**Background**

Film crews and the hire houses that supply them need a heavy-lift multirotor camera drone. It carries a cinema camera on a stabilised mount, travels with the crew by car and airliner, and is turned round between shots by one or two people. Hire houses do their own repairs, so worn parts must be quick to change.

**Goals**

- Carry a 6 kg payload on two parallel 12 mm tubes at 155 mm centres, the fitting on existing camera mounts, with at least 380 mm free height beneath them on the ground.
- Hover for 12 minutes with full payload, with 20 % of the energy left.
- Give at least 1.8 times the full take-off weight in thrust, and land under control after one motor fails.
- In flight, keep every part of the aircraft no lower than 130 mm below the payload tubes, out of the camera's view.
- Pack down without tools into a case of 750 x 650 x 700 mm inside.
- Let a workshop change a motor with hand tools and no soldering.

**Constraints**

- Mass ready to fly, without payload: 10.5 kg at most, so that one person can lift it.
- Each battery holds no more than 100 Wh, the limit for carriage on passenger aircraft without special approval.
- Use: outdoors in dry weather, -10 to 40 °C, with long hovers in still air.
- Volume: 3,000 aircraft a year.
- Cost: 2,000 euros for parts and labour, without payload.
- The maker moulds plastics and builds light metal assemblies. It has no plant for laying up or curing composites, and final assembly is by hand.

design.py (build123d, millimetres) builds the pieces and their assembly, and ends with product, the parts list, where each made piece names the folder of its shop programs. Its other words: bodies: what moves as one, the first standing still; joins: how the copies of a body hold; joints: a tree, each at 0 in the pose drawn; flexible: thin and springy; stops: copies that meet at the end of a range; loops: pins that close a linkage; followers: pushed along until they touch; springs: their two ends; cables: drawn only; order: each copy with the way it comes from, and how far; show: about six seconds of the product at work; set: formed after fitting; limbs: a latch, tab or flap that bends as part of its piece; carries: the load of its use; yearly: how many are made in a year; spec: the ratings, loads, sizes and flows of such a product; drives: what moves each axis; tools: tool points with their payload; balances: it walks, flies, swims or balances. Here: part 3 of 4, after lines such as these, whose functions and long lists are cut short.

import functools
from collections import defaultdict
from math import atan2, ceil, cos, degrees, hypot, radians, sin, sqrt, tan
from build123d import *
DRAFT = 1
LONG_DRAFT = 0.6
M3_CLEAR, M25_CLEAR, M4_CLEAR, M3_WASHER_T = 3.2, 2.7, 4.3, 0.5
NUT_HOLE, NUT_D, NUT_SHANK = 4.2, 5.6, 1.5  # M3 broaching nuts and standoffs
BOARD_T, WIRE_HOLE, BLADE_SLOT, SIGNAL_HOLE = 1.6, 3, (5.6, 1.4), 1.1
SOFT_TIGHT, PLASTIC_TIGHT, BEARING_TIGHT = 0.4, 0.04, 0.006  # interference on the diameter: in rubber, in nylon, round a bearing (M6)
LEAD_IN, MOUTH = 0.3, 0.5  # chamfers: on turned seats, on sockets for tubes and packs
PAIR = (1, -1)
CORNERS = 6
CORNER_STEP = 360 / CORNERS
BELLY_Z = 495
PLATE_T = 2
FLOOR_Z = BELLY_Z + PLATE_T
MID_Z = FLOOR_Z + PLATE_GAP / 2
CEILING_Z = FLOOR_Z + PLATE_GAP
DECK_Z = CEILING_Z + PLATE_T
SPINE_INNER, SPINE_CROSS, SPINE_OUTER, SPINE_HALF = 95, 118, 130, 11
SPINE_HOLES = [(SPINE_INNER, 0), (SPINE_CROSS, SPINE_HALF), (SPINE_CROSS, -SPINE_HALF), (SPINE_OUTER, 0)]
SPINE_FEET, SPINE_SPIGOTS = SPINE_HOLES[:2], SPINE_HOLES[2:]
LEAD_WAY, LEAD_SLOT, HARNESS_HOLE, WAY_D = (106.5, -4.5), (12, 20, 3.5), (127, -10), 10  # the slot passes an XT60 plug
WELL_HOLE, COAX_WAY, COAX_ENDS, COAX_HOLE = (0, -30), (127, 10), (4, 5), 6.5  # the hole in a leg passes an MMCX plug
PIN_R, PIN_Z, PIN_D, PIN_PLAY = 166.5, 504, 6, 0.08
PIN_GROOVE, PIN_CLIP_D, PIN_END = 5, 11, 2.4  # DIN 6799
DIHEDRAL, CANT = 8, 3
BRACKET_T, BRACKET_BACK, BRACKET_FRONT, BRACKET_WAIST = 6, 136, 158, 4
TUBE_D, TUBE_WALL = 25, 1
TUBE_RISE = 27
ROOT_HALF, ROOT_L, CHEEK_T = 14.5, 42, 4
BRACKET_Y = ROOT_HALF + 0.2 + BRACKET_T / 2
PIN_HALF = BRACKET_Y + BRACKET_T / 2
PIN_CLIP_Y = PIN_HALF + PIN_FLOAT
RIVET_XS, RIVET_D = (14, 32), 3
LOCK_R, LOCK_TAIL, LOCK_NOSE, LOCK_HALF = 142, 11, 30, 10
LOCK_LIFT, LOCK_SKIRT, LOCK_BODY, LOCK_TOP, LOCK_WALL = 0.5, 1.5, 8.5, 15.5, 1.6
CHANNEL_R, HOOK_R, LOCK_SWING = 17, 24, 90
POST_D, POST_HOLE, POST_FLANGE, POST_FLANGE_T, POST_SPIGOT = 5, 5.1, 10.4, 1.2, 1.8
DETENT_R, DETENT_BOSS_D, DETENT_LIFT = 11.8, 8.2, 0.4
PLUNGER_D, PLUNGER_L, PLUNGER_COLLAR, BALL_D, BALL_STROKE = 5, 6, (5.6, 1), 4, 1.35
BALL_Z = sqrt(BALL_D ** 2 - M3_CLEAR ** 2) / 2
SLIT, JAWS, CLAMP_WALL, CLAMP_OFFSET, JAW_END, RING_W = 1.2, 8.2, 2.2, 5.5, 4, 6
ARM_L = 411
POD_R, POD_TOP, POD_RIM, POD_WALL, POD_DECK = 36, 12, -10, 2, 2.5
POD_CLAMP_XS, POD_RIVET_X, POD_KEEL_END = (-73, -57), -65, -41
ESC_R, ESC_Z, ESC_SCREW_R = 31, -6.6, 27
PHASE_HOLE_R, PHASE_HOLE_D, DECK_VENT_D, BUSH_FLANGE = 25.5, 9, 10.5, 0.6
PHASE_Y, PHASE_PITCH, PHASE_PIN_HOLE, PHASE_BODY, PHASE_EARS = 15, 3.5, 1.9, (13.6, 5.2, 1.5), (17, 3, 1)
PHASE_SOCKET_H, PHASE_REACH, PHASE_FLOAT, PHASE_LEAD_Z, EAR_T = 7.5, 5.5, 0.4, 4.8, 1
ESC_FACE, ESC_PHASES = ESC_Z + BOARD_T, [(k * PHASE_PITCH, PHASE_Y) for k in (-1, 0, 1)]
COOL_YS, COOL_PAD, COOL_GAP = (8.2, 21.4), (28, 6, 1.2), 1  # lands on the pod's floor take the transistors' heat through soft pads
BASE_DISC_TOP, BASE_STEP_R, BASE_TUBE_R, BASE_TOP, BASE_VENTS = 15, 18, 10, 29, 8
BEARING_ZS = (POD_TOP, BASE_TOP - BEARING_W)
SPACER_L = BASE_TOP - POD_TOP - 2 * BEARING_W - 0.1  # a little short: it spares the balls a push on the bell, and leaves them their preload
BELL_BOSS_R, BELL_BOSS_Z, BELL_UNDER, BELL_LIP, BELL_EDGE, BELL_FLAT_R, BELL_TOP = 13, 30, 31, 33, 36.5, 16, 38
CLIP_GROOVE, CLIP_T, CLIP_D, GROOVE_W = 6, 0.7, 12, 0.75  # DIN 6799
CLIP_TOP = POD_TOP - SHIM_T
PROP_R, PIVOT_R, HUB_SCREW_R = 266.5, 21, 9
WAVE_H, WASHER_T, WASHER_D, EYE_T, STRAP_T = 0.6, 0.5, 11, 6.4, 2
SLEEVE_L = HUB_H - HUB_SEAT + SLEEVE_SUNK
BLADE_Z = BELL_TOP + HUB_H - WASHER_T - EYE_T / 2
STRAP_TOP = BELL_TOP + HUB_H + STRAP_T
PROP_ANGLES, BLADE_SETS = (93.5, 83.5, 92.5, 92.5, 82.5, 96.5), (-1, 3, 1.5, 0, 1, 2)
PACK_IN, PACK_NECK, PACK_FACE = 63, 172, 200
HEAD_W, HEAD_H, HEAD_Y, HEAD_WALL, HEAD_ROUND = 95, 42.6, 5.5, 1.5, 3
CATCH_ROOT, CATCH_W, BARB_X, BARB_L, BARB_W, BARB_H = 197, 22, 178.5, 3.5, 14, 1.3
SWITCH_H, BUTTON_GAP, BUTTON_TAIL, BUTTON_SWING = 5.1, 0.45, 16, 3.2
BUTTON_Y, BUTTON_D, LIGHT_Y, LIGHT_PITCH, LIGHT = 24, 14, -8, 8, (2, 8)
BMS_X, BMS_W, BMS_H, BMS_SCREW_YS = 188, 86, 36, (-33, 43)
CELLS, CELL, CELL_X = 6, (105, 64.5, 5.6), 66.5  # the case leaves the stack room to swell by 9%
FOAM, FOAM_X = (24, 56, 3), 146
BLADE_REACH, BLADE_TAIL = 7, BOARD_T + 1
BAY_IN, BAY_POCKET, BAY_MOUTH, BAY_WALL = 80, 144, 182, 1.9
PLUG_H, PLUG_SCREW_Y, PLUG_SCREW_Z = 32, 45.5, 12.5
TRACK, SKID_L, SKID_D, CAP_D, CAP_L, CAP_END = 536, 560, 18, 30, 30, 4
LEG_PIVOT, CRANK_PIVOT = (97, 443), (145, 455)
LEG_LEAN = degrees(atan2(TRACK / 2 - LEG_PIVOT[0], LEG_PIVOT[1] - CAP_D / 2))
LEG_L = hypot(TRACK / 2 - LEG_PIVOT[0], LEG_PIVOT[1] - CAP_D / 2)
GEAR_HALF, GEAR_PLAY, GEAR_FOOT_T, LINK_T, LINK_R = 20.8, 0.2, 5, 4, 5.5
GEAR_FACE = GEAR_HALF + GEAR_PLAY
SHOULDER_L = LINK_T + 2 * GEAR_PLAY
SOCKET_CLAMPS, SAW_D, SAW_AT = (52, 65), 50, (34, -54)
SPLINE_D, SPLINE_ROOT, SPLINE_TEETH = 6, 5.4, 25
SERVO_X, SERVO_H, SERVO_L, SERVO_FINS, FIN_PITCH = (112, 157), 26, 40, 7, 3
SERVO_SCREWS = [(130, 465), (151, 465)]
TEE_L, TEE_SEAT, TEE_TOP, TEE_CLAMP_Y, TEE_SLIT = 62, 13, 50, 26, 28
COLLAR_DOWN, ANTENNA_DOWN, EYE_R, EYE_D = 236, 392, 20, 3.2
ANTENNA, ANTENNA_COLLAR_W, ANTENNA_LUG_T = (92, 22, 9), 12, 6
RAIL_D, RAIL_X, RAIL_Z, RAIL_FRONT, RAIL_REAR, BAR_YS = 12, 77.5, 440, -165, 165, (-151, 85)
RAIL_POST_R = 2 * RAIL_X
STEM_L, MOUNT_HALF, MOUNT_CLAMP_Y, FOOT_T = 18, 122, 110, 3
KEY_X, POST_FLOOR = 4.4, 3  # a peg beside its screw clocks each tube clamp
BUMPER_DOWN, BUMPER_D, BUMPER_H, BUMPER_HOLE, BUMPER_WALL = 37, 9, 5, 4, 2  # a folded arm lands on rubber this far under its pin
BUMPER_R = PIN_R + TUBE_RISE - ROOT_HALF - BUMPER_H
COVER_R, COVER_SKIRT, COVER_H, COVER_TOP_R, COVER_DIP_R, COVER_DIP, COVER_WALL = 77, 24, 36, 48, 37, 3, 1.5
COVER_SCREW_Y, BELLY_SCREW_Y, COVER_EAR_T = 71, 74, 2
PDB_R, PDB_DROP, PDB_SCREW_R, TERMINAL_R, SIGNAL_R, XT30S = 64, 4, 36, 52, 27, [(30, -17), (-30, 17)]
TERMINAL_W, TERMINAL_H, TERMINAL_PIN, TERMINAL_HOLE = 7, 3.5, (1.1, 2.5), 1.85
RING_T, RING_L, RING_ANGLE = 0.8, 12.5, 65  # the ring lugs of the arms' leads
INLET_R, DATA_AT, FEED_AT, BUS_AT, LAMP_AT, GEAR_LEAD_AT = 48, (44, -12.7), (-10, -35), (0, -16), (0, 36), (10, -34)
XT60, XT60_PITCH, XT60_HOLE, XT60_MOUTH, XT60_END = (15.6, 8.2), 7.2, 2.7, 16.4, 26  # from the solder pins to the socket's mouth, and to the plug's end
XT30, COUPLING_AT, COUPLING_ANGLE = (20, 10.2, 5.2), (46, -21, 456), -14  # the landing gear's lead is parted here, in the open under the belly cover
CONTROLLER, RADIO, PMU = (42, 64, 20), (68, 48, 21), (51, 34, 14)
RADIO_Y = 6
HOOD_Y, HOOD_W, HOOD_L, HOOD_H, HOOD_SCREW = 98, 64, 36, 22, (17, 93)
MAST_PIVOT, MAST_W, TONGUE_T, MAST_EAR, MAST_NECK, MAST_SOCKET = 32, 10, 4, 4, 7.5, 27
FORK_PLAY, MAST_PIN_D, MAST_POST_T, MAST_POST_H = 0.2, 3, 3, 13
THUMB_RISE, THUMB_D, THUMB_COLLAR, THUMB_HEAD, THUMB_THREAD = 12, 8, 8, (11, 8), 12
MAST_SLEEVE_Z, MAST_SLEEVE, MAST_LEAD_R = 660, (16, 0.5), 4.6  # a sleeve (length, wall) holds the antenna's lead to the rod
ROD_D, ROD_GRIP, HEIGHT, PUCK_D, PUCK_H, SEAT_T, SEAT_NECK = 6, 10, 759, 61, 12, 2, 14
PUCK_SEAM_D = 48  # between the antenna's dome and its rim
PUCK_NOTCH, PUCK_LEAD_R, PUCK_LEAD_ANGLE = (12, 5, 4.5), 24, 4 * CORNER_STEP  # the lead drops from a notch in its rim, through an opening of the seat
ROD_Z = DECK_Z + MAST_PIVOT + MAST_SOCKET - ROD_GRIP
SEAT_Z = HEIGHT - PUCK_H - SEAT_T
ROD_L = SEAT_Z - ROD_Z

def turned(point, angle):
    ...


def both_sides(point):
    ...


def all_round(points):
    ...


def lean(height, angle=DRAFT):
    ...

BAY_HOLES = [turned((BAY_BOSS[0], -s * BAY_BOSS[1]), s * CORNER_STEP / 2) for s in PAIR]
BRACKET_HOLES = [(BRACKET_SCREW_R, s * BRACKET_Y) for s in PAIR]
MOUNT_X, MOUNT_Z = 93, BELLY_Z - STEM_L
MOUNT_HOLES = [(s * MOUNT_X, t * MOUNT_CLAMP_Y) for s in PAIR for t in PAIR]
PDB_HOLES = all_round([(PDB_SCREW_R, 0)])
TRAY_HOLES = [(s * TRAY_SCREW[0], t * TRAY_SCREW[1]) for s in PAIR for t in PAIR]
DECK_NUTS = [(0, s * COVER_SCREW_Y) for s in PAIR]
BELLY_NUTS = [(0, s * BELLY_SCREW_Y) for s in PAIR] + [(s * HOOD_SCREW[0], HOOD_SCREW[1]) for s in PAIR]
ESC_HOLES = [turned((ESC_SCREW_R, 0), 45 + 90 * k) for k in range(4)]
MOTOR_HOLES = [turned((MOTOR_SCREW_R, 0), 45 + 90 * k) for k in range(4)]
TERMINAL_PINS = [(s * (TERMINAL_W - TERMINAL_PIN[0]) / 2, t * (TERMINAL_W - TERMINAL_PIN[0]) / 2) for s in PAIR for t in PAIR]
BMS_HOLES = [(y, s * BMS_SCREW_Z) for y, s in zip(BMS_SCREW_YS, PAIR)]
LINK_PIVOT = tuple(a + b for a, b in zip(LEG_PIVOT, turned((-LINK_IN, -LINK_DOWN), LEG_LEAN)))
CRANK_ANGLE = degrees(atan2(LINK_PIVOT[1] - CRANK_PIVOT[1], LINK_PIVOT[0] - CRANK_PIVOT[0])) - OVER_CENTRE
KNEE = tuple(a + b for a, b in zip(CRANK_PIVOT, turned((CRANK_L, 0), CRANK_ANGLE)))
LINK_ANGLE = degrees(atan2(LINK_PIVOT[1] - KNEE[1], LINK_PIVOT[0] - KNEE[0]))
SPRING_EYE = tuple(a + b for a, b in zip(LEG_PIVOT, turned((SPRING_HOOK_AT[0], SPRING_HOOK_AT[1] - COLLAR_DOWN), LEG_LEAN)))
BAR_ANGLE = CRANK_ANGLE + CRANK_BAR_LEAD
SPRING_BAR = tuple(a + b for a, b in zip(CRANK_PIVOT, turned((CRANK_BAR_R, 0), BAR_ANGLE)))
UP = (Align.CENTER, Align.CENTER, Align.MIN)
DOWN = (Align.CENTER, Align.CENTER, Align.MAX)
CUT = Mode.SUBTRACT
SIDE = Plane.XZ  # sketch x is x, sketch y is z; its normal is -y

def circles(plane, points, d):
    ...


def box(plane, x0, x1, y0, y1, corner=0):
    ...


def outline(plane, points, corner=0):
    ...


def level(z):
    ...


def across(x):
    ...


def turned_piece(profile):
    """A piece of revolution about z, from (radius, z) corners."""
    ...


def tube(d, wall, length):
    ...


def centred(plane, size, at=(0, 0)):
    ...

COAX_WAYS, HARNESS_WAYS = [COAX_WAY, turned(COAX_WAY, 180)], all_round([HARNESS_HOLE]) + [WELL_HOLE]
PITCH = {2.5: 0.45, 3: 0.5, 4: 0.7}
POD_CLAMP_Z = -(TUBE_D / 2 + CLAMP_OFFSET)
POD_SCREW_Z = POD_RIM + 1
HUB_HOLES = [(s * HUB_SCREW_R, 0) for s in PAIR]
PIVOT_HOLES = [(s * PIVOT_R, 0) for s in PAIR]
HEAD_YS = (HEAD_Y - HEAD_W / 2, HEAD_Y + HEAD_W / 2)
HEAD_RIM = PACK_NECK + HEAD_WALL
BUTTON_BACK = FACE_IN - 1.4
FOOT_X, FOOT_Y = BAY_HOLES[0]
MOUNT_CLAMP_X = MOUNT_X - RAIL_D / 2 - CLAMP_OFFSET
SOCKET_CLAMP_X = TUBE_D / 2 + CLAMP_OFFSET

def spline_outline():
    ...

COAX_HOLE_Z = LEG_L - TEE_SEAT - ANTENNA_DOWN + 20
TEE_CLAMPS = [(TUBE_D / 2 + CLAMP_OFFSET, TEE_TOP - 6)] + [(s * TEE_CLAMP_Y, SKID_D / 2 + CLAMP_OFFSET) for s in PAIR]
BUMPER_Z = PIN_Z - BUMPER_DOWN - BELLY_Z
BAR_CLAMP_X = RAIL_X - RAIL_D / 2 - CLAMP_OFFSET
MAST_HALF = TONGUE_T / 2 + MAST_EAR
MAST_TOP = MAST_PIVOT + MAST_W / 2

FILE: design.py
MAST_BACK = -MAST_W / 2 - MAST_POST_T


def make_mast_foot():
    """A fork for the knuckle's tongue; the thumb screw's shank lies between its two posts."""
    with BuildPart() as foot:
        with BuildSketch():
            SlotCenterToCenter(2 * SPINE_HALF, 2 * MAST_HALF, rotation=90)
        extrude(amount=FOOT_T)
        extrude(box(Plane.XY, -MAST_HALF, MAST_HALF, MAST_BACK, MAST_W / 2), MAST_TOP)
        extrude(box(Plane.XY, -MAST_HALF, MAST_HALF, MAST_BACK, -MAST_W / 2), MAST_PIVOT + MAST_POST_H)
        extrude(centred(level(MAST_PIVOT - MAST_W / 2), (TONGUE_T + FORK_PLAY, 2 * MAST_W)), MAST_W + MAST_POST_H, mode=CUT)
        extrude(circles(Plane.XY, [(0, s * SPINE_HALF) for s in PAIR], M3_CLEAR), FOOT_T, mode=CUT)
        extrude(circles(Plane.YZ, [(0, MAST_PIVOT)], MAST_PIN_D), MAST_HALF, both=True, mode=CUT)
    return foot.part


def mast_knuckle_outline():
    half = MAST_W / 2 - 0.02
    with BuildSketch() as sketch:
        add(box(Plane.XY, -half, half, 0, MAST_SOCKET))
        Circle(half)
    return sketch.sketch


def make_mast_knuckle():
    """The rod runs along y; it turns about z, and folds toward x."""
    with BuildPart() as knuckle:
        extrude(mast_knuckle_outline(), MAST_HALF, both=True)
        for s in PAIR:
            extrude(box(level(s * TONGUE_T / 2), -MAST_W, MAST_W, -MAST_W, MAST_NECK), s * MAST_W, mode=CUT)
        Cylinder(MAST_PIN_D / 2 + 0.05, MAST_W, mode=CUT)
        extrude(circles(Plane.YZ, [(THUMB_RISE, 0)], 3), MAST_W, both=True, mode=CUT)
        r = ROD_D / 2 + 0.05
        revolve(outline(Plane.XY, [(0, MAST_SOCKET), (r, MAST_SOCKET), (r, MAST_SOCKET - ROD_GRIP), (0, MAST_SOCKET - ROD_GRIP - r * tan(radians(31)))]), Axis.Y, mode=CUT)
    return knuckle.part


def make_mast_rod():
    return tube(ROD_D, TUBE_WALL, ROD_L)


def make_antenna_seat():
    with BuildPart() as seat:
        Cylinder(PUCK_D / 2 - 1, SEAT_T, align=UP)
        extrude(circles(Plane.XY, [(0, 0)], ROD_D + 4), -SEAT_NECK, taper=DRAFT)
        extrude(circles(Plane.XY, [(0, 0)], ROD_D + 0.04), -SEAT_NECK, taper=-LONG_DRAFT, mode=CUT)
        extrude(circles(Plane.XY, all_round([(PUCK_D / 3.2, 0)]), PUCK_D / 4), SEAT_T, mode=CUT)
    return seat.part


# ---------------------------------------------------------------- bought units
def make_puck():
    r = PUCK_D / 2
    with BuildPart() as puck:
        with BuildSketch(SIDE):
            with BuildLine():
                Polyline((0, PUCK_H), (0, 0), (r - 1, 0), (r, 1), (r, PUCK_H - 5), (r - 2, PUCK_H - 3))
                RadiusArc((r - 2, PUCK_H - 3), (0, PUCK_H), -((r - 2) ** 2 + 9) / 6)
            make_face()
            add(box(Plane.XY, PUCK_SEAM_D / 2, PUCK_SEAM_D / 2 + 0.6, PUCK_H - 3, PUCK_H), mode=CUT)
        revolve(axis=Axis.Z)
        extrude(centred(Plane.XY.rotated((0, 0, PUCK_LEAD_ANGLE)), PUCK_NOTCH[:2], ((r + PUCK_LEAD_R) / 2, 0)), PUCK_NOTCH[2], mode=CUT)
    return puck.part


def cased_unit(size, sockets):
    """A cased electronic unit standing on z = 0, with a row of sockets sunk in each end named."""
    w, length, h = size
    with BuildPart() as unit:
        extrude(box(Plane.XY, -w / 2, w / 2, -length / 2, length / 2, 4), h)
        chamfer(unit.faces().sort_by(Axis.Z)[-1].edges(), 0.8)
        for s in sockets:
            extrude(box(SIDE.offset(s * length / 2), 6 - w / 2, w / 2 - 6, 3, h - 6), -s * 2, mode=CUT)
    return unit.part


def make_flight_controller():
    w, length, h = CONTROLLER
    with BuildPart() as unit:
        add(cased_unit(CONTROLLER, PAIR))
        extrude(box(level(h), -w, w, 3, length), -3, mode=CUT)
    return unit.part


def make_radio():
    with BuildPart() as unit:
        add(cased_unit(RADIO, PAIR))
    return unit.part


def make_power_module():
    return cased_unit(PMU, (1,))


def make_status_lamp():
    with BuildPart() as lamp:
        extrude(box(Plane.XY, -10, 10, -9, 9, 2), -5)
    return lamp.part


def make_servo():
    """y runs aft from its mounting face; x and z are the frame's, from the output shaft."""
    x0, x1 = (x - CRANK_PIVOT[0] for x in SERVO_X)
    with BuildPart() as case:
        extrude(box(SIDE, x0, x1, -SERVO_H / 2, SERVO_H / 2, 2), -SERVO_L)
        for k in range(SERVO_FINS):
            y = SERVO_L / 4 + FIN_PITCH * k
            for s in PAIR:
                extrude(box(level(s * SERVO_H / 2), x0, x1, y, y + FIN_PITCH / 2), 1.5, both=True, mode=CUT)
        extrude(circles(SIDE, [(0, 0)], SPLINE_D + 2.1), -6, mode=CUT)
        extrude(circles(SIDE, SERVO_HOLES, 3), -6, mode=CUT)
    return case.part


SERVO_HOLES = [(x - CRANK_PIVOT[0], s * (z - CRANK_PIVOT[1])) for x, z in SERVO_SCREWS for s in PAIR]


def make_servo_output():
    with BuildPart() as shaft:
        extrude(circles(SIDE, [(0, 0)], SPLINE_D + 2), -6)
        extrude(outline(SIDE, spline_outline()), BRACKET_T)
    return shaft.part


GEAR_BOARD_T = 9
GEAR_BOARD_SUNK = 2  # the counterbores leave its screws' tips 0.7 inside the front bracket, under the face that the crank sweeps


def make_gear_controller():
    with BuildPart() as unit:
        extrude(outline(SIDE, [(112, 487), (112, 476), (126, 460), (155, 460), (158, 470), (158, 487)], 2), GEAR_BOARD_T)
        extrude(circles(SIDE, SERVO_SCREWS, M3_CLEAR), GEAR_BOARD_T, mode=CUT)
        extrude(circles(SIDE.offset(GEAR_BOARD_T), SERVO_SCREWS, 6), -GEAR_BOARD_SUNK, mode=CUT)
    return unit.part


def make_radio_antenna():
    """x runs out from its screw, which passes along z."""
    length, width, thick = ANTENNA
    with BuildPart() as antenna:
        extrude(box(Plane.XY, -4, 14, -thick / 2, thick / 2, 2), -8)
        extrude(outline(SIDE, [(10, 0), (24, width / 2 - 4), (length, width / 2 - 4), (length, -width / 2 - 4), (24, -width / 2 - 4), (10, -8)], 3), thick / 2 - 0.5, both=True)
        Cylinder(1.5, 7, align=DOWN, mode=CUT)
    return antenna.part


# ---------------------------------------------------------------- standard parts
def socket_screw(d, length, button=True):
    """ISO 7380 button head or ISO 4762 cap head; the head bears on z = 0."""
    head, high, key = {(2.5, True): (4.7, 1.5, 1.5), (3, True): (5.7, 1.65, 2), (4, True): (7.6, 2.2, 2.5), (2.5, False): (4.5, 2.5, 2), (3, False): (5.5, 3, 2.5)}[d, button]
    with BuildPart() as screw:
        with BuildSketch(SIDE):
            with BuildLine():
                Polyline((0, high), (0, -length), (0.38 * d, -length), (d / 2, 0.12 * d - length), (d / 2, 0), (head / 2, 0), (head / 2, 0.15 * high if button else high - 0.25))
                RadiusArc((head / 2, 0.15 * high), (0.62 * key, high), -0.55 * head) if button else Line((head / 2, high - 0.25), (head / 2 - 0.25, high))
                Line((0.62 * key if button else head / 2 - 0.25, high), (0, high))
            make_face()
        revolve(axis=Axis.Z)
        with BuildSketch(level(high)):
            RegularPolygon(key / 2, 6, major_radius=False)
        extrude(amount=-0.6 * high, mode=CUT)
    return screw.part


def make_clamp_nut():
    with BuildPart() as nut:
        with BuildSketch():
            RegularPolygon(2.5, 6, major_radius=False)
            Circle(1.25, mode=CUT)
        extrude(amount=2)
        revolve(outline(SIDE, [(1.25, 2), (2.35, 2), (2, 2.75), (1.25, 2.75)]), Axis.Z)
    return nut.part


def washer(bore, d, thick):
    return tube(d, (d - bore) / 2, thick)


def broaching_nut(height):
    """Its body stands on z = 0, and its knurled shank cuts into the laminate below."""
    r = NUT_HOLE / 2 + 0.03
    return turned_piece([(1.5, -NUT_SHANK), (r, -NUT_SHANK), (r, 0), (NUT_D / 2, 0), (NUT_D / 2, height), (1.5, height)])


def grommet(hole, wall):
    """Its flange lies on z = 0, and its lip snaps out under the wall."""
    r = hole / 2
    return turned_piece([(r - 1, BUSH_FLANGE), (r + 1, BUSH_FLANGE), (r + 1, 0), (r + 0.04, 0), (r + 0.04, -wall), (r + 0.4, -wall), (r - 0.2, -wall - 1), (r - 1, -wall - 1)])


def make_lead_bush():
    """The same, for the slot that the packs' leads pass."""
    ring = lambda z, more: centred(level(z), [v + 2 * more for v in LEAD_SLOT[:2]] + [LEAD_SLOT[2] + more])
    with BuildPart() as bush:
        extrude(ring(0, 1), BUSH_FLANGE)
        extrude(ring(0, 0.04), -PLATE_T)
        loft([ring(-PLATE_T, 0.4), ring(-PLATE_T - 1, -0.2)])
        extrude(ring(0, -1), 2 * PLATE_T, both=True, mode=CUT)
    return bush.part


def make_bumper():
    """Its head stands on z = 0, and its barb opens behind the wall."""
    r, stem = BUMPER_D / 2, BUMPER_HOLE / 2 + 0.04
    return turned_piece([(0, BUMPER_H), (r - 1, BUMPER_H), (r, BUMPER_H - 2), (r, 0), (stem, 0), (stem, -BUMPER_WALL - 0.5), (stem + 0.4, -BUMPER_WALL - 0.5), (1, -BUMPER_WALL - 3), (0, -BUMPER_WALL - 3)])


def make_plunger():
    """The case of a ball plunger: its collar's face is z = 0, and its spring is left undrawn."""
    r, (collar, thick), ball = PLUNGER_D / 2, PLUNGER_COLLAR, BALL_D / 2
    mouth = sqrt(ball ** 2 - (ball - BALL_STROKE) ** 2)
    return turned_piece([(mouth, 0), (collar / 2, 0), (collar / 2, thick), (r, thick), (r, PLUNGER_L - LEAD_IN), (r - LEAD_IN, PLUNGER_L), (0, PLUNGER_L), (0, BALL_D), (ball + 0.03, BALL_D), (ball + 0.03, 0.3)])


def make_ball():
    with BuildPart() as ball:
        Sphere(BALL_D / 2)
    return ball.part


def pad(size):
    with BuildPart() as piece:
        Box(*size, align=UP)
    return piece.part


def xt60_section(x, inset=0):
    """Two cut corners key it."""
    half, low, high, key = XT60[0] / 2 - inset, inset, XT60[1] - inset, 2.6 - inset / 2
    return outline(across(x), [(half, low), (half, high), (key - half, high), (-half, high - key), (-half, low + key), (key - half, low)])


def make_inlet():
    """XT60PW: it lies on z = 0 with its mouth toward +x, and its pins at x = 0."""
    with BuildPart() as socket:
        extrude(xt60_section(XT60_MOUTH), -XT60_MOUTH - 2)
        extrude(xt60_section(XT60_MOUTH, 1), -8, mode=CUT)
        extrude(circles(Plane.XY, both_sides((0, XT60_PITCH / 2)), XT60_HOLE - 0.1), -BLADE_TAIL)
    return socket.part


def make_lead_plug():
    with BuildPart() as plug:
        extrude(xt60_section(XT60_MOUTH), XT60_END - XT60_MOUTH)
        extrude(xt60_section(XT60_MOUTH, 1 - PLASTIC_TIGHT / 2), -7.6)
    return plug.part


def phase_nose(z, more=0):
    """One cut corner keys it."""
    half, side, key = PHASE_BODY[0] / 2 - 1 + more, PHASE_BODY[1] / 2 - 1 + more, 1.2
    return outline(level(z), [(-half, -side), (half, -side), (half, side - key), (half - key, side), (-half, side)])


def make_phase_socket():
    """It stands on z = 0, the speed controller's face."""
    with BuildPart() as socket:
        extrude(centred(Plane.XY, PHASE_BODY), PHASE_SOCKET_H)
        extrude(phase_nose(PHASE_SOCKET_H), -PHASE_REACH - 0.5, mode=CUT)
        loft([phase_nose(PHASE_SOCKET_H, MOUTH), phase_nose(PHASE_SOCKET_H - MOUTH)], mode=CUT)
        extrude(circles(Plane.XY, [(x, 0) for x, _ in ESC_PHASES], PHASE_PIN_HOLE - 0.2), -BLADE_TAIL)
    return socket.part


def make_phase_plug():
    """In the pod's heights; its leads leave toward +y."""
    mouth = ESC_FACE + PHASE_SOCKET_H
    with BuildPart() as plug:
        extrude(centred(level(POD_TOP), PHASE_EARS), -EAR_T)
        extrude(centred(level(POD_TOP), PHASE_BODY), mouth + MOUTH - POD_TOP)
        extrude(phase_nose(mouth + MOUTH, PLASTIC_TIGHT / 2), -PHASE_REACH - MOUTH)
        chamfer(plug.faces().sort_by(Axis.Z)[0].edges(), MOUTH)
    return plug.part


def make_coupling():
    """An XT30 plug in its socket, along x from one pair of leads to the other."""
    length, width, thick = XT30
    with BuildPart() as pair:
        extrude(centred(Plane.YZ, (width, thick, 1.5)), length)
        for s in PAIR:
            with BuildSketch(level(s * thick / 2)):
                with Locations((length / 2, 0)):
                    with GridLocations(length / 2, 1, 2, 1):
                        Rectangle(length / 4, width - 4)
            extrude(amount=-s * 0.4, mode=CUT)
    return pair.part


def make_coax_adapter():
    """Its flange stands on z = 0, and its knurled shank cuts into the laminate below."""
    r, inner, outer = NUT_HOLE / 2 + 0.03, -PLATE_T - COAX_ENDS[0], COAX_ENDS[1]
    return turned_piece([(1.2, inner), (1.8, inner), (1.8, -PLATE_T), (r, -PLATE_T), (r, 0), (3.2, 0), (3.2, 1.5), (1.8, 1.5), (1.8, outer), (1.2, outer)])


def make_terminal():
    with BuildPart() as terminal:
        Box(TERMINAL_W, TERMINAL_W, TERMINAL_H, align=UP)
        Cylinder(1.5, TERMINAL_H, align=UP, mode=CUT)
        with Locations(*TERMINAL_PINS):
            Box(TERMINAL_PIN[0], *TERMINAL_PIN, align=DOWN)
    return terminal.part


def make_ring_lug():
    """Its ring lies on z = 0, and its barrel along x."""
    with BuildPart() as lug:
        Cylinder(3.3, RING_T, align=UP)
        extrude(box(Plane.XY, 0, RING_L / 2 + 1, -1.5, 1.5), RING_T)
        extrude(circles(across(RING_L / 2), [(0, RING_T / 2)], 4), RING_L / 2)
        Cylinder(M3_CLEAR / 2, RING_T, align=UP, mode=CUT)
    return lug.part


def make_rivet(grip):
    """A blind rivet as set: its flange on z = 0, its bulb inside the tube."""
    r = RIVET_D / 2
    return turned_piece([(0.7, 0.8), (2.2, 0.8), (3, 0.3), (3, 0), (r, 0), (r, -grip), (2, -grip - 0.2), (2, -grip - 1.2), (r, -grip - 2), (0.7, -grip - 2)])


def e_clip(groove, d):
    mouth = 0.425 * groove
    with BuildPart() as clip:
        with BuildSketch():
            Circle(d / 2)
            Circle(groove / 2, mode=CUT)
            add(outline(Plane.XY, [(0, mouth), (d, mouth + 1), (d, -mouth - 1), (0, -mouth)]), mode=CUT)
        extrude(amount=CLIP_T)
    return clip.part


def make_thumb_screw():
    d, high = THUMB_HEAD
    with BuildPart() as screw:
        revolve(outline(SIDE, [(0, -THUMB_THREAD), (1.5, -THUMB_THREAD), (1.5, 0), (THUMB_D / 2, 0), (THUMB_D / 2, THUMB_COLLAR), (d / 2, THUMB_COLLAR), (d / 2, THUMB_COLLAR + high), (0, THUMB_COLLAR + high)]), Axis.Z)
        extrude(circles(level(THUMB_COLLAR), [turned((d / 2 + 0.3, 0), 30 * k) for k in range(12)], 1.6), high, mode=CUT)
    return screw.part


def make_mast_sleeve():
    """As shrunk round the rod, at the origin, and the lead beside it."""
    (length, wall), bore = MAST_SLEEVE, ROD_D + 0.04
    span = MAST_LEAD_R + (ARM_WIRE - bore) / 2 + 0.1
    with BuildPart() as sleeve:
        with BuildSketch():
            with Locations((-span / 2, 0)):
                SlotCenterToCenter(span, bore + 2 * wall)
                SlotCenterToCenter(span, bore, mode=CUT)
        extrude(amount=length)
    return sleeve.part


# ---------------------------------------------------------------- where each copy sits, what holds it, and the order of assembly
PLACES, BODIES, AT = defaultdict(list), defaultdict(list), {}
JOINS, JOINTS, STOPS, LOOPS, LIMBS, FOLLOWERS, SPRINGS, DRIVES, CABLES = [], [], [], [], [], [], [], [], []
X, Y, Z = Vector(1, 0, 0), Vector(0, 1, 0), Vector(0, 0, 1)
HERE, FLIP = Location(), Rot(180, 0, 0)
Z_TO_X, Z_TO_Y, UPRIGHT = Rot(0, 90, 0), Rot(-90, 0, 0), Rot(90, 0, 0)
CORNER_AT = [Rot(0, 0, k * CORNER_STEP) for k in range(CORNERS)]
BAY_AT = [Rot(0, 0, (k - 0.5) * CORNER_STEP) * Pos(0, 0, MID_Z) for k in range(CORNERS)]
ARM_AT = [c * Pos(PIN_R, 0, PIN_Z) * Rot(0, -DIHEDRAL, 0) for c in CORNER_AT]
POD_AT = [a * Pos(ARM_L, 0, TUBE_RISE) * Rot(CANT * PAIR[k % 2], 0, 0) for k, a in enumerate(ARM_AT)]
GEAR_AT = {"left": Location(), "right": Rot(0, 0, 180)}
AFT = {"left": 1, "right": -1}
NOSE = (4, 5)
SIDE_CORNERS, POST_CORNERS = (0, 3), (1, 2, 4, 5)
PDB_AT, PDB_FACE = Pos(0, 0, BELLY_Z - PDB_DROP) * FLIP, BELLY_Z - PDB_DROP - BOARD_T
MAST_AT = Pos(SPINE_CROSS, 0, DECK_Z)
HOOD_AT = Pos(0, HOOD_Y, BELLY_Z) * Rot(0, 180, 0)
BMS_AT = Plane.YZ.offset(BMS_X).location
# Arms fold until they hang plumb, on their bumpers; the two at the sides come to rest on the legs first.
ARM_FOLD = [86.8 if k in SIDE_CORNERS else 90 + DIHEDRAL + LONG_DRAFT for k in range(CORNERS)]
BLADE_FOLD = (-109, 109)  # past lying side by side, until the shank meets the hub's boss
CRANK_SWING, LEG_SWING, MAST_FOLD, CATCH_SWING, PACK_DRAW = 153, 68, 90, 4.5, 120
THUMB_TURNS = 10  # then the collar swings over the posts, and the screw stays in the knuckle
LEG_DIP = -0.3  # as the crank passes dead centre


def spot(at, *point):
    return [round(v, 3) for v in (at * Pos(*point)).position]


def heading(at, way):
    return [round(v, 6) for v in (at * Pos(way)).position - at.position]


def fit(piece, at, body="frame"):
    PLACES[piece].append(at)
    copy = f"{piece}-{len(PLACES[piece])}"
    AT[copy] = at
    BODIES[body].append(copy)
    return copy


def put(copies, way=Z, travel=25, at=None):
    """A step: the copies come from that way, given in the axes of the first of them, or of at."""
    copies = [copies] if isinstance(copies, str) else copies
    return {"put": copies, "from": heading(AT[copies[0]] if at is None else at, way), "travel": travel}

def group(name, steps, at, way, travel):
    return [{"group": name, "steps": steps}, put("@" + name, way, travel, at)]


def first(*copies):
    return {"put": list(copies)}


def screws(piece, at, points, z=0, body="frame", down=False):
    """Screws at points of a plane, heads on z; they are driven downward, or upward if down. Those in metal go in with thread locker."""
    return put([fit(piece, at * Pos(x, y, z) * (FLIP if down else Location()), body) for x, y in points])


def clamp(at, body="frame"):
    """The nut and screw of a split clamp whose jaws lie either side of at's z = 0; the nut's flats face x."""
    return [put(fit("Clamp nut", at * Pos(0, 0, -JAWS / 2) * FLIP * Rot(0, 0, 90), body), travel=5), put(fit("Clamp screw", at * Pos(0, 0, JAWS / 2), body), travel=14)]


def hinge(name, on, at, axis, **more):
    JOINTS.append({"name": name, "type": "hinge", "on": on, "moves": name, "at": spot(at, 0, 0, 0), "axis": heading(at, axis), **more})


def stop(joint, value, *copies):
    STOPS.append({"joint": joint, "at": value, "between": list(copies)})


def build_motor(k):
    at, arm, rotor = POD_AT[k], f"arm {k + 1}", f"rotor {k + 1}"
    spin = at * Rot(0, 0, PROP_ANGLES[k])
    base, stator = fit("Motor base", at, arm), fit("Stator", at, arm)
    bell, ring, shaft = fit("Bell", spin, rotor), fit("Magnet ring", spin, rotor), fit("Motor shaft", spin, rotor)
    bush = fit("Motor bush", at * Pos(0, PHASE_HOLE_R, BASE_DISC_TOP), arm)
    lower, upper = ([fit("Bearing outer ring", at * Pos(0, 0, z), arm), fit("Bearing inner ring", spin * Pos(0, 0, z), rotor)] for z in BEARING_ZS)
    JOINS.extend([outer, base, "press"] for outer, _ in (lower, upper))
    steps = [first(base), put(bush), put(stator), put(upper, Z, 10), put(fit("Motor spring", spin * Pos(0, 0, BASE_TOP), rotor), Z, 6)]
    steps += group(f"bell {k + 1}", [first(bell), put(shaft, Z, 30), put(ring, -Z, 30)], at, Z, 30)
    steps += [put(fit("Bearing spacer", spin * Pos(0, 0, (BASE_TOP + POD_TOP - SPACER_L) / 2), rotor), -Z, 16), put(lower, -Z, 10)]
    steps += [put(fit("Shaft shim", spin * Pos(0, 0, CLIP_TOP), rotor), -Z, 6), put(fit("Shaft clip", spin * Pos(0, 0, CLIP_TOP - CLIP_T), rotor), -X, 12)]
    JOINS.extend([[bush, base, "press"], [stator, base, "glue"], [ring, bell, "glue"], [shaft, bell, "press"]])
    hinge(rotor, arm, at, Z * PAIR[k % 2])
    DRIVES.append({"joint": rotor, "by": [stator, ring], "rated": 0.9, "peak": 1.6, "speed": 5100 * 6, "brake": False})
    return group(f"motor {k + 1}", steps, at, Z, 20)


def build_propeller(k):
    spin, rotor = POD_AT[k] * Rot(0, 0, PROP_ANGLES[k]), f"rotor {k + 1}"
    hub = fit("Hub", spin * Pos(0, 0, BELL_TOP), rotor)
    steps = [put(hub)]
    for side, angle, s in (("a", 0, 1), ("b", 180, -1)):
        name, at = f"blade {k + 1}{side}", spin * Rot(0, 0, angle) * Pos(PIVOT_R, 0, BLADE_Z) * Rot(0, 0, s * BLADE_SETS[k])
        sleeve = fit("Blade sleeve", at * Pos(0, 0, EYE_T / 2 + WASHER_T - SLEEVE_L), rotor)
        spring, lower = (fit(piece, at * Pos(0, 0, -EYE_T / 2 - WASHER_T - down), rotor) for piece, down in (("Blade spring", WAVE_H), ("Blade washer", 0)))
        blade = fit("Blade CW" if k % 2 else "Blade CCW", at, name)
        steps += [put(sleeve), put(spring), put(lower), put(blade), put(fit("Blade washer", at * Pos(0, 0, EYE_T / 2), rotor))]
        hinge(name, rotor, at, Z * PAIR[k % 2], range=[end - s * BLADE_SETS[k] * PAIR[k % 2] for end in BLADE_FOLD], holds_by=[lower, blade])
    steps.append(put(fit("Strap", spin * Pos(0, 0, STRAP_TOP - STRAP_T), rotor)))
    return steps + [screws("Hub screw", spin, HUB_HOLES, STRAP_TOP, rotor), screws("Blade screw", spin, PIVOT_HOLES, STRAP_TOP, rotor)]


def build_arm(k):
    at, pod_at, arm, colour = ARM_AT[k], POD_AT[k], f"arm {k + 1}", "Red pod" if k in NOSE else "Black pod"
    axis = at * Pos(0, 0, TUBE_RISE) * Z_TO_X
    root, arm_tube, plug = fit("Arm root", at, arm), fit("Arm tube", axis * Rot(0, 0, 180 * (k % 2)), arm), fit("Tube plug", axis, arm)
    pod, lens = fit(colour, pod_at, arm), fit("Lens", pod_at, arm)
    steps = [first(root), put(arm_tube, Z, 50)]
    for s in PAIR:
        for x in RIVET_XS:
            rivet = fit("Rivet", at * Pos(x, s * RIVET_SEAT[x], TUBE_RISE) * Rot(-s * 90, 0, 0), arm)
            steps.append(put(rivet, Z, 8))
            JOINS.append([rivet, root, "stake"])  # blind rivets are set by pulling their stems
    steps.append(put(plug, -Z, 12))
    phase_plug, phase_socket = fit("Phase plug", pod_at * Pos(0, PHASE_Y, 0), arm), fit("Phase socket", pod_at * Pos(0, PHASE_Y, ESC_FACE), arm)
    board = fit("Speed controller", pod_at * Pos(0, 0, ESC_Z), arm)
    JOINS.extend([[phase_socket, board, "solder"], [phase_plug, phase_socket, "press"]])
    inside = [first(pod), put(lens, -Z), put(phase_plug, Z, 16)] + build_motor(k) + [screws("Motor screw", pod_at, MOTOR_HOLES, POD_TOP - POD_DECK, arm, True)]
    floor, pads = fit(colour + " floor", pod_at, arm), [fit("Cooling pad", pod_at * Pos(0, y, ESC_Z - COOL_GAP), arm) for y in COOL_YS]
    JOINS.extend([copy, floor, "glue"] for copy in pads)  # self-adhesive
    inside += group(f"controller {k + 1}", [first(board), put(phase_socket, Z, 10)], pod_at, -Z, 25) + group(f"pod floor {k + 1}", [first(floor), put(pads)], pod_at, -Z, 25)
    inside.append(screws("Pod screw", pod_at, ESC_HOLES, POD_SCREW_Z, arm, True))
    steps += group(f"pod {k + 1}", inside, at, X, 45)
    rivet = fit("Pod rivet", pod_at * Pos(POD_RIVET_X, TUBE_D / 2 + CLAMP_WALL, 0) * Z_TO_Y, arm)
    steps.append(put(rivet, Z, 8))
    for x in POD_CLAMP_XS:
        steps += clamp(pod_at * Pos(x, 0, POD_CLAMP_Z) * Z_TO_Y, arm)
    JOINS.extend([[rivet, pod, "stake"], [arm_tube, root, "glue"], [plug, arm_tube, "press"], [pod, arm_tube, "clamp"], [lens, pod, "glue"]])
    pin_at = CORNER_AT[k] * Pos(PIN_R, 0, PIN_Z) * Z_TO_Y
    steps = group(arm, steps, CORNER_AT[k], X, 30) + [put(fit("Hinge pin", pin_at), Z, PIN_HALF + PIN_CLIP_Y + PIN_END + 0.5)]
    steps.append(put(fit("Pin clip", pin_at * Rot(180, 0, 180) * Pos(0, 0, PIN_CLIP_Y)), X, 10, CORNER_AT[k]))
    hinge(arm, "frame", at, Y, range=[0, ARM_FOLD[k]], after={f"lock {k + 1}": LOCK_SWING}, holds_by=[f"Lock-{k + 1}", root])
    stop(arm, 0, root, "Top plate-1")
    if k not in SIDE_CORNERS:
        stop(arm, ARM_FOLD[k], root, f"Bumper-{POST_CORNERS.index(k) + 1}")
    return steps


def build_lock(k):
    at, name, detent = CORNER_AT[k] * Pos(LOCK_R, 0, DECK_Z), f"lock {k + 1}", f"detent {k + 1}"
    spring, lock = fit("Wave washer", at * Pos(0, 0, POST_FLANGE_T)), fit("Lock", at * Pos(0, 0, LOCK_LIFT), name)
    plunger, ball = fit("Plunger", at * Pos(DETENT_R, 0, DETENT_LIFT), name), fit("Plunger ball", at * Pos(DETENT_R, 0, BALL_Z), detent)
    top, out = at * Pos(0, 0, LOCK_LIFT + LOCK_BODY), BALL_D / 2 - BALL_Z + DETENT_LIFT
    JOINS.append([plunger, lock, "press"])
    hinge(name, "frame", at, Z, range=[0, LOCK_SWING], holds_by=[ball, "Top plate-1"])
    JOINTS.append({"name": detent, "type": "slide", "on": name, "moves": detent, "at": spot(AT[ball], 0, 0, 0), "axis": [0, 0, 1], "range": [out - BALL_STROKE, out]})
    FOLLOWERS.append({"joint": detent, "between": [ball, "Top plate-1"], "toward": -1})
    for value in (0, LOCK_SWING):
        stop(name, value, lock, "Top plate-1")
    steps = [put(spring)] + group(name, [first(lock), put([plunger, ball], -Z, 10)], at, Z, 25)
    return steps + [put(fit("Post washer", top)), put(fit("Short screw", top * Pos(0, 0, M3_WASHER_T)))]


def build_bay(k):
    at = BAY_AT[k]
    bay, plug = fit("Bay", at), fit("Bay plug", at)
    plug_screws = [fit("Plug screw", at * Pos(BAY_POCKET + lean(PLUG_SCREW_Z, LONG_DRAFT), PLUG_SCREW_Y, s * PLUG_SCREW_Z) * Rot(0, -90, 0)) for s in PAIR]
    return group(f"bay {k + 1}", [first(bay), put(plug, X, 40), put(plug_screws, Z, 8.5)], at, Z, 60)


def build_pack(k):
    at, name = BAY_AT[k], f"pack {k + 1}"
    case, cells, head, button, guide, socket, plug = (fit(p, at, name) for p in ("Pack case", "Cells", "Pack head", "Pack button", "Light guide", "Pack socket", "Cell plug"))
    board = fit("Pack board", at * BMS_AT, name)
    foams = [fit("Cell foam", at * Pos(FOAM_X, 0, s * CELLS * CELL[2] / 2) * Rot(90 - 90 * s, 0, 0), name) for s in PAIR]
    inside = [first(head), put(guide, -X, 30), put(button, -X, 30)] + group(f"pack board {k + 1}", [first(board), put([socket, plug], -X, 10)], at, -X, 20)
    inside.append(screws("Board screw", at * BMS_AT, BMS_HOLES, 0, name, True))
    steps = [first(case)] + group(f"cells {k + 1}", [first(cells)] + [put(foam) for foam in foams], at, X, 110) + group(f"pack head {k + 1}", inside, at, X, 25)
    JOINS.extend([[cells, case, "glue"], [head, case, "weld"], [button, head, "weld"], [guide, head, "glue"], [socket, board, "solder"], [plug, board, "solder"]])  # the welds are ultrasonic
    JOINS.extend([foam, cells, "glue"] for foam in foams)
    root = BUTTON_Y - BUTTON_TAIL + 3.5
    LIMBS.append({"name": f"button {k + 1}", "of": button, "box": [[BMS_X, root, -BUTTON_D], [PACK_FACE + 1, BUTTON_Y + BUTTON_D, BUTTON_D]], "at": spot(at, BUTTON_BACK + 0.5, root, 0), "axis": [0, 0, 1], "range": [0, BUTTON_SWING]})  # the last of it is the switch's travel
    catches = {}
    for side, y, s in zip("ab", HEAD_YS, PAIR):
        catches[f"catch {k + 1}{side}"] = CATCH_SWING
        corners = [[HEAD_RIM, min(y - 2 * s, y + 2 * s), -CATCH_W / 2 - SLIT / 2], [CATCH_ROOT, max(y - 2 * s, y + 2 * s), CATCH_W / 2 + SLIT / 2]]
        LIMBS.append({"name": f"catch {k + 1}{side}", "of": head, "box": corners, "at": spot(at, CATCH_ROOT, y + s * HEAD_WALL / 2, 0), "axis": [0, 0, -s], "range": [0, CATCH_SWING]})
    JOINTS.append({"name": name, "type": "slide", "on": "frame", "moves": name, "at": spot(at, PACK_NECK, 0, 0), "axis": heading(at, X), "range": [0, PACK_DRAW],
                   "comes_out": True, "after": catches, "holds_by": [f"catch {k + 1}a", f"Bay-{k + 1}"]})
    stop(name, 0, case, f"Bay-{k + 1}")
    return group(name, steps, at, X, PACK_DRAW)


def leg_at(side):
    return GEAR_AT[side] * Pos(LEG_PIVOT[0], 0, LEG_PIVOT[1]) * Rot(0, -LEG_LEAN, 0)


def end_caps(tube_copy, length):
    steps = []
    for at in (AT[tube_copy] * FLIP, AT[tube_copy] * Pos(0, 0, length)):
        cap = fit("Rail cap", at)
        JOINS.append([cap, tube_copy, "press"])
        steps.append(put(cap, Z, 10))
    return steps


def build_leg(side):
    at, leg = leg_at(side), f"{side} leg"
    foot = at * Pos(0, 0, -LEG_L)
    tee, skid = fit("Tee", foot, leg), fit("Skid", foot * Z_TO_Y * Pos(0, 0, CAP_END - SKID_L / 2), leg)
    leg_tube = fit("Leg tube", foot * Pos(0, 0, TEE_SEAT), leg)
    bush = fit("Coax bush", AT[leg_tube] * Pos(-TUBE_D / 2, 0, COAX_HOLE_Z) * Rot(0, -90, 0), leg)
    steps = [first(tee), put(skid, Z, SKID_L), put(leg_tube, Z, 45)]
    for y, z in TEE_CLAMPS:
        steps += clamp(foot * Pos(0, y, z) * Z_TO_X, leg)
    for s in PAIR:
        cap = fit("Skid cap", foot * Rot(-s * 90, 0, 0) * Pos(0, 0, SKID_L / 2 - CAP_END), leg)
        steps.append(put(cap, Z, CAP_L))
        JOINS.append([cap, skid, "press"])
    for piece, down, angle in (("Antenna collar", ANTENNA_DOWN, 180), ("Spring collar", COLLAR_DOWN, 0)):
        collar = fit(piece, at * Pos(0, 0, -down) * Rot(0, 0, angle), leg)
        steps += [put(collar, Z, down)] + clamp(AT[collar] * Pos(-SOCKET_CLAMP_X, 0, 0) * Z_TO_Y, leg)
        JOINS.append([collar, leg_tube, "clamp"])
        if angle:
            steps += [put(fit("Radio antenna", AT[collar] * Pos(EYE_R, 0, -ANTENNA_LUG_T / 2), leg), X), screws("Long frame screw", AT[collar], [(EYE_R, 0)], ANTENNA_LUG_T / 2, leg)]
    JOINS.extend([[tee, skid, "clamp"], [tee, leg_tube, "clamp"], [BODIES[leg][0], leg_tube, "clamp"], [bush, leg_tube, "press"]])
    return group(leg, steps + [put(bush, Z, 8)], at, -Z, 45)


def build_gear(side, mount_clamps):
    at, aft, leg, crank_body = GEAR_AT[side], AFT[side], f"{side} leg", f"{side} crank"
    mid = GEAR_FACE + BRACKET_T / 2
    facing = lambda s, point, y: at * Pos(point[0], s * y, point[1]) * Rot(-s * 90, 0, 0)
    foot_screw = lambda s: screws("Gear screw", at, [(FOOT_X, s * FOOT_Y)], BELLY_Z - GEAR_FOOT_T, down=True)
    rear, front = (fit(f"{piece} {side}", at * Pos(0, s * mid, 0) * UPRIGHT) for piece, s in (("Servo bracket", aft), ("Front bracket", -aft)))
    bush = fit("Crank bush", facing(aft, CRANK_PIVOT, GEAR_FACE))
    steps = group(f"{side} servo bracket", [first(rear), put(bush, Z, 10)], at, -Z, 70) + [foot_screw(aft)]
    turn_over, turn = Rot(90 - 90 * aft, 0, 0), Rot(0, -BAR_ANGLE, 0)
    servo_at = at * Pos(CRANK_PIVOT[0], aft * (GEAR_FACE + BRACKET_T), CRANK_PIVOT[1])
    servo, output = fit("Servo", servo_at * turn_over), fit("Servo output", servo_at * turn * turn_over, crank_body)
    crank = fit(f"Crank {side}", at * Pos(CRANK_PIVOT[0], 0, CRANK_PIVOT[1]) * turn, crank_body)
    steps += [put([servo, output], Y, 20), put([fit("Frame screw", facing(-aft, p, -GEAR_FACE - 2)) for p in SERVO_SCREWS], Z, 12), put(crank, -Y * aft, 8)]
    along_crank = Vector(cos(radians(CRANK_ANGLE)), 0, sin(radians(CRANK_ANGLE)))
    mount = fit("Mount tube", at * Pos(MOUNT_X, -MOUNT_HALF, MOUNT_Z) * Z_TO_Y)
    steps += [put(front, (along_crank - Y * aft).normalized(), 20, at), foot_screw(-aft), put(mount, -Z, 2 * MOUNT_HALF + 30)] + end_caps(mount, 2 * MOUNT_HALF)
    for s in PAIR:
        nut, screw = clamp(at * Pos(MOUNT_CLAMP_X, s * mid, MOUNT_Z) * FLIP)
        steps += [{"put": nut["put"], "path": [heading(at, Y * s * 15), [0, 0, -80]]}, screw]  # under the plate, the nut slides in from the side
    steps += tighten(mount_clamps)
    JOINS.extend([[c, mount, "clamp"] for c in [rear, front] + mount_clamps])
    JOINS.extend([[bush, rear, "press"], [crank, output, "press"]])  # a push fit on the spline, shut in by the brackets
    socket = fit("Leg socket", leg_at(side), leg)
    screw_y = GEAR_HALF + SHOULDER_L
    steps += [put(fit("Pivot screw", facing(-aft, CRANK_PIVOT, screw_y), crank_body), Z, 12), put(socket, -Z, 40)]
    for s, which in ((-aft, "front"), (aft, "rear")):
        name = f"{side} {which} link"
        link = fit("Link", at * Pos(KNEE[0], s * (GEAR_FACE + LINK_T / 2), KNEE[1]) * Rot(0, -LINK_ANGLE, 0) * UPRIGHT, name)
        steps += [put(link, Y * s, 10, at), put([fit("Pivot screw", facing(s, p, screw_y), body) for p, body in ((LEG_PIVOT, leg), (LINK_PIVOT, leg), (KNEE, crank_body))], Z, 12)]
        hinge(name, crank_body, at * Pos(KNEE[0], s * GEAR_FACE, KNEE[1]), -Y)
        LOOPS.append({"between": [name, leg], "at": spot(at, LINK_PIVOT[0], s * GEAR_FACE, LINK_PIVOT[1]), "axis": heading(at, -Y)})
    if side == "left":
        steps += [put(fit("Gear controller", Pos(0, -GEAR_FACE - BRACKET_T, 0)), -Y), put([fit("Long plastic screw", facing(-1, p, GEAR_FACE + BRACKET_T + GEAR_BOARD_T - GEAR_BOARD_SUNK)) for p in SERVO_SCREWS])]
    steps += build_leg(side)
    for down in SOCKET_CLAMPS:
        steps += clamp(leg_at(side) * Pos(SOCKET_CLAMP_X, 0, -down) * Z_TO_Y, leg)
    slope = degrees(atan2(SPRING_EYE[0] - SPRING_BAR[0], SPRING_EYE[1] - SPRING_BAR[1]))
    spring = fit("Leg spring", at * Pos(SPRING_BAR[0], 0, SPRING_BAR[1]) * Rot(0, slope, 0), leg)
    SPRINGS.append({"copy": spring, "from": [crank_body, spot(at, SPRING_BAR[0], 0, SPRING_BAR[1])], "to": [leg, spot(at, SPRING_EYE[0], 0, SPRING_EYE[1])]})
    hinge(crank_body, "frame", at * Pos(CRANK_PIVOT[0], 0, CRANK_PIVOT[1]), -Y, range=[0, CRANK_SWING])
    hinge(leg, "frame", leg_at(side), -Y, range=[LEG_DIP, LEG_SWING])
    stop(crank_body, 0, crank, rear)
    DRIVES.append({"joint": crank_body, "by": [servo, output], "rated": 1.5, "peak": 3, "speed": 60, "brake": False})
    return steps + [{"put": [spring], "in_place": "opened"}]  # its lanyard is looped round the crank's bar and crimped


def build_mast():
    foot, pivot = fit("Mast foot", MAST_AT), MAST_AT * Pos(0, 0, MAST_PIVOT)
    knuckle, rod = fit("Mast knuckle", pivot * Plane.YZ.location, "mast"), fit("Mast rod", Pos(SPINE_CROSS, 0, ROD_Z), "mast")
    pin, screw = fit("Mast pin", pivot * Pos(-MAST_HALF, 0, 0) * Z_TO_X), fit("Thumb screw", pivot * Pos(0, MAST_BACK, THUMB_RISE) * UPRIGHT, "mast screw")
    seat, puck = fit("Antenna seat", Pos(SPINE_CROSS, 0, SEAT_Z), "mast"), fit("Satellite antenna", Pos(SPINE_CROSS, 0, SEAT_Z + SEAT_T), "mast")
    sleeve = fit("Mast sleeve", Pos(SPINE_CROSS, 0, MAST_SLEEVE_Z), "mast")
    JOINS.extend([[pin, foot, "press"], [rod, knuckle, "glue"], [sleeve, rod, "glue"], [seat, rod, "glue"], [puck, seat, "glue"]])  # the antenna sits on an adhesive pad
    hinge("mast", "frame", pivot, -X, range=[0, MAST_FOLD], after={"mast screw": 360 * THUMB_TURNS}, holds_by=[screw, foot])
    JOINTS.append({"name": "mast screw", "type": "screw", "on": "mast", "moves": "mast screw", "at": spot(AT[screw], 0, 0, 0), "axis": heading(AT[screw], Z), "pitch": PITCH[3],
                   "range": [0, 360 * (THUMB_THREAD - MAST_POST_T) / PITCH[3]], "comes_out": True})
    for value in (0, MAST_FOLD):
        stop("mast", value, knuckle, foot)
    steps = group("mast hinge", [first(foot), put(knuckle, Y), put(pin, Z, 14)], MAST_AT, Z, 20) + [screws("Long plastic screw", MAST_AT, [(0, s * SPINE_HALF) for s in PAIR], FOOT_T)]
    return steps + [put(screw, Z, 14), put(rod), put(sleeve, Z, SEAT_Z - MAST_SLEEVE_Z + 5), put(seat), put(puck)]


def tighten(tube_clamps):
    return [step for copy in tube_clamps for step in clamp(AT[copy] * Pos(RAIL_D / 2 + CLAMP_OFFSET, 0, 0) * UPRIGHT)]


def press_in(piece, plate, points, z, side):
    """Nuts or grommets, pressed into a plate's face at z from above (1) or below (-1)."""
    pressed = [fit(piece, Pos(x, y, z) * Rot(90 - 90 * side, 0, 0)) for x, y in points]
    JOINS.extend([copy, plate, "press"] for copy in pressed)
    return put(pressed, Z, 10)


def terminal_at(k):
    """On the power board's face, half-way between corner k and the next; z points down."""
    return Rot(0, 0, (k + 0.5) * CORNER_STEP) * Pos(TERMINAL_R, 0, PDB_FACE) * FLIP


def lug_at(k, s):
    """The lug of the lead that leaves arm k on its side s."""
    return terminal_at(k if s > 0 else k - 1) * Pos(0, 0, TERMINAL_H + RING_T * (s > 0)) * Rot(0, 0, s * RING_ANGLE)


def build_power_board():
    board = fit("Power board", PDB_AT)
    terminals = [fit("Arm terminal", terminal_at(k)) for k in range(CORNERS)]
    inlets, plugs = ([fit(piece, corner * Pos(INLET_R, 0, PDB_FACE) * FLIP) for corner in CORNER_AT] for piece in ("Pack inlet", "Lead plug"))
    JOINS.extend([copy, board, "solder"] for copy in terminals + inlets)
    JOINS.extend([plug, inlet, "press"] for plug, inlet in zip(plugs, inlets))
    steps = group("power board", [first(board), put(terminals + inlets, Z, 10)], PDB_AT, Z, 25) + [screws("Short screw", PDB_AT, PDB_HOLES, BOARD_T)]
    steps += [put(plug, X, 8) for plug in plugs]
    steps += [put([fit("Ring lug", lug_at(k, s)) for k in range(CORNERS)], Z, 10) for s in (-1, 1)]
    return steps + [put([fit("Short screw", terminal_at(k) * Pos(0, 0, TERMINAL_H + 2 * RING_T)) for k in range(CORNERS)])]


def build_rails(rail_clamps):
    """One hand holds the rear cross bar, while the other pushes the rails through it and their clamps."""
    front, rear = (fit("Cross bar", Pos(0, y, RAIL_Z) * UPRIGHT) for y in BAR_YS)
    rails = [fit("Rail", Pos(s * RAIL_X, RAIL_FRONT, RAIL_Z) * Z_TO_Y) for s in PAIR]
    steps = [put(rear, -Y, 30), put(rails, -Z, RAIL_REAR - RAIL_FRONT + 10), put(front, Z, 20)]
    for s, rail in zip(PAIR, rails):
        JOINS.extend([c, rail, "clamp"] for c in rail_clamps[s] + [front, rear])
        steps += end_caps(rail, RAIL_REAR - RAIL_FRONT) + tighten(rail_clamps[s])
        for y in BAR_YS:
            steps += clamp(Pos(s * BAR_CLAMP_X, y, RAIL_Z) * FLIP)
    return steps

def build_all():
    bottom, top = fit("Bottom plate", Pos(0, 0, BELLY_Z)), fit("Top plate", Pos(0, 0, CEILING_Z))
    steps = [first(bottom), press_in("Plate nut", bottom, BELLY_NUTS, FLOOR_Z, 1)]
    for piece, points in (("Standoff", PDB_HOLES), ("Harness bush", HARNESS_WAYS), ("Coax adapter", COAX_WAYS)):
        steps.append(press_in(piece, bottom, points, BELLY_Z, -1))
    bushes = [fit("Lead bush", corner * Pos(*LEAD_WAY, BELLY_Z) * FLIP) for corner in CORNER_AT]
    JOINS.extend([bush, bottom, "press"] for bush in bushes)
    steps.append(put(bushes, Z, 10))
    mount_clamps, rail_clamps, rail_posts = defaultdict(list), defaultdict(list), []
    for x, y in MOUNT_HOLES:
        copy = fit("Tube clamp", Pos(x, y, MOUNT_Z) * Rot(0, 0, 180 * (x < 0)) * UPRIGHT)
        mount_clamps["left" if x > 0 else "right"].append(copy)
        steps += [put(copy, -Y, 20), screws("Plastic screw", HERE, [(x, y)], FLOOR_Z)]
    for k, corner in enumerate(CORNER_AT):
        steps.append(put([fit("Hinge bracket", corner * Pos(0, s * BRACKET_Y, MID_Z) * UPRIGHT) for s in PAIR], Y))
        if k in SIDE_CORNERS:
            steps.append(screws("Frame screw", corner, BRACKET_HOLES, BELLY_Z, down=True))
            continue
        x, y = turned((RAIL_POST_R, 0), k * CORNER_STEP)
        copy, post = fit("Tube clamp", Pos(x, y, RAIL_Z) * Rot(0, 0, 180 * (x > 0)) * UPRIGHT), fit("Rail post", corner * Pos(0, 0, BELLY_Z))
        rail_clamps[1 if x > 0 else -1].append(copy)
        rail_posts.append(post)
        inner = [first(copy), put(post), put(fit("Plastic screw", Pos(x, y, RAIL_Z + STEM_L + POST_FLOOR)), Z, 50)]
        steps += group(f"rail post {k + 1}", inner, HERE, -Z, 30) + [screws("Long frame screw", corner, BRACKET_HOLES, BELLY_Z - FOOT_T, down=True)]
    steps += [step for k in range(CORNERS) for step in build_bay(k)]
    for corner in CORNER_AT:  # after the bays' plugs have passed their slots
        steps += [put(fit("Spine", corner * Pos(0, 0, MID_Z)), Z, 50), screws("Plastic screw", corner, SPINE_FEET, BELLY_Z, down=True)]
    steps += [step for k in range(CORNERS) for step in build_arm(k)]
    steps += [screws("Plastic screw", CORNER_AT[k], BAY_HOLES, BELLY_Z, down=True) for k in POST_CORNERS]
    posts = all_round([(LOCK_R, 0)])
    deck = [first(top), press_in("Plate nut", top, DECK_NUTS + TRAY_HOLES, CEILING_Z, -1), put([fit("Lock post", Pos(x, y, DECK_Z)) for x, y in posts]),
            put([fit("Post washer", Pos(x, y, CEILING_Z) * FLIP) for x, y in posts]), screws("Post screw", HERE, posts, CEILING_Z - M3_WASHER_T, down=True)]
    steps += group("deck", deck, HERE, Z, 30)
    for k, corner in enumerate(CORNER_AT):
        spine_holes = SPINE_HOLES if k else [p for p in SPINE_HOLES if not p[1]]
        steps += [screws("Frame screw", corner, BRACKET_HOLES, DECK_Z), screws("Plastic screw", corner, spine_holes + BAY_HOLES, DECK_Z)] + build_lock(k)
    steps += build_power_board()
    radio, module = fit("Radio unit", Pos(0, RADIO_Y, FLOOR_Z)), fit("Power module", Pos(0, RADIO_Y, FLOOR_Z + RADIO[2]))
    tray, controller = fit("Controller tray", Pos(0, 0, DECK_Z)), fit("Flight controller", Pos(0, 0, DECK_Z + PLATE_T))
    steps += [put(radio, Z, 60), put(module, Z, 60), put(tray), screws("Short screw", HERE, TRAY_HOLES, DECK_Z + PLATE_T), put(controller)] + build_mast()
    steps += [put(fit("Top cover", Pos(0, 0, DECK_Z)), Z, 40), screws("Short screw", HERE, DECK_NUTS, DECK_Z + COVER_EAR_T), put(fit("Belly cover", Pos(0, 0, BELLY_Z) * FLIP), Z, 30)]
    hood = fit("Lamp hood", HOOD_AT)
    lamp = fit("Status lamp", HOOD_AT * Pos(0, HOOD_L - HOOD_H / 2 - 1.4 * COVER_WALL, HOOD_H / 2) * Rot(-45, 0, 0))
    steps += group("lamp", [first(hood), put(lamp, -Z, 20, HOOD_AT)], HERE, -Z, 20) + [screws("Short screw", HERE, BELLY_NUTS, BELLY_Z - COVER_EAR_T, down=True)]
    JOINS.extend([[radio, bottom, "glue"], [module, radio, "glue"], [controller, tray, "glue"], [lamp, hood, "glue"]])  # adhesive pads
    for side in GEAR_AT:
        steps += build_gear(side, mount_clamps[side])
    steps.append(put(fit("Gear coupling", Pos(*COUPLING_AT) * Rot(0, 0, COUPLING_ANGLE)), -Z))
    for post in rail_posts:
        bumper = fit("Bumper", AT[post] * Pos(BUMPER_R, 0, BUMPER_Z) * Z_TO_X)
        JOINS.append([bumper, post, "press"])
        steps.append(put(bumper, Z, 6))
    steps += build_rails(rail_clamps)
    for build in (build_propeller, build_pack):
        steps += [step for k in range(CORNERS) for step in build(k)]
    return steps


RIVET_SEAT = {x: ROOT_HALF - lean(x - 3, LONG_DRAFT) for x in RIVET_XS}
ORDER = build_all()


# ---------------------------------------------------------------- wiring
PACK_WIRE, ARM_WIRE, PHASE_WIRE, LEAD, THIN_LEAD, BEND = 4.4, 3, 2.4, 1.6, 1.2, 3.2
RED_WIRE, BLACK_WIRE, GREY_WIRE, ORANGE_WIRE = "red rubber", "black rubber", "grey rubber", "orange rubber"
UNDER_Z, LOW_Z, SOCKET_Z = BELLY_Z - 9.5, PDB_FACE - 8.5, DECK_Z + PLATE_T + 9
SERVO_CORES = ("#5a3220 plastic", RED_WIRE, ORANGE_WIRE)
SLACK_PITCH, SLACK_WAVE = 21, 8.5


def run(body, at, *corners):
    return [(body, (at * Pos(*corner)).position) for corner in corners]
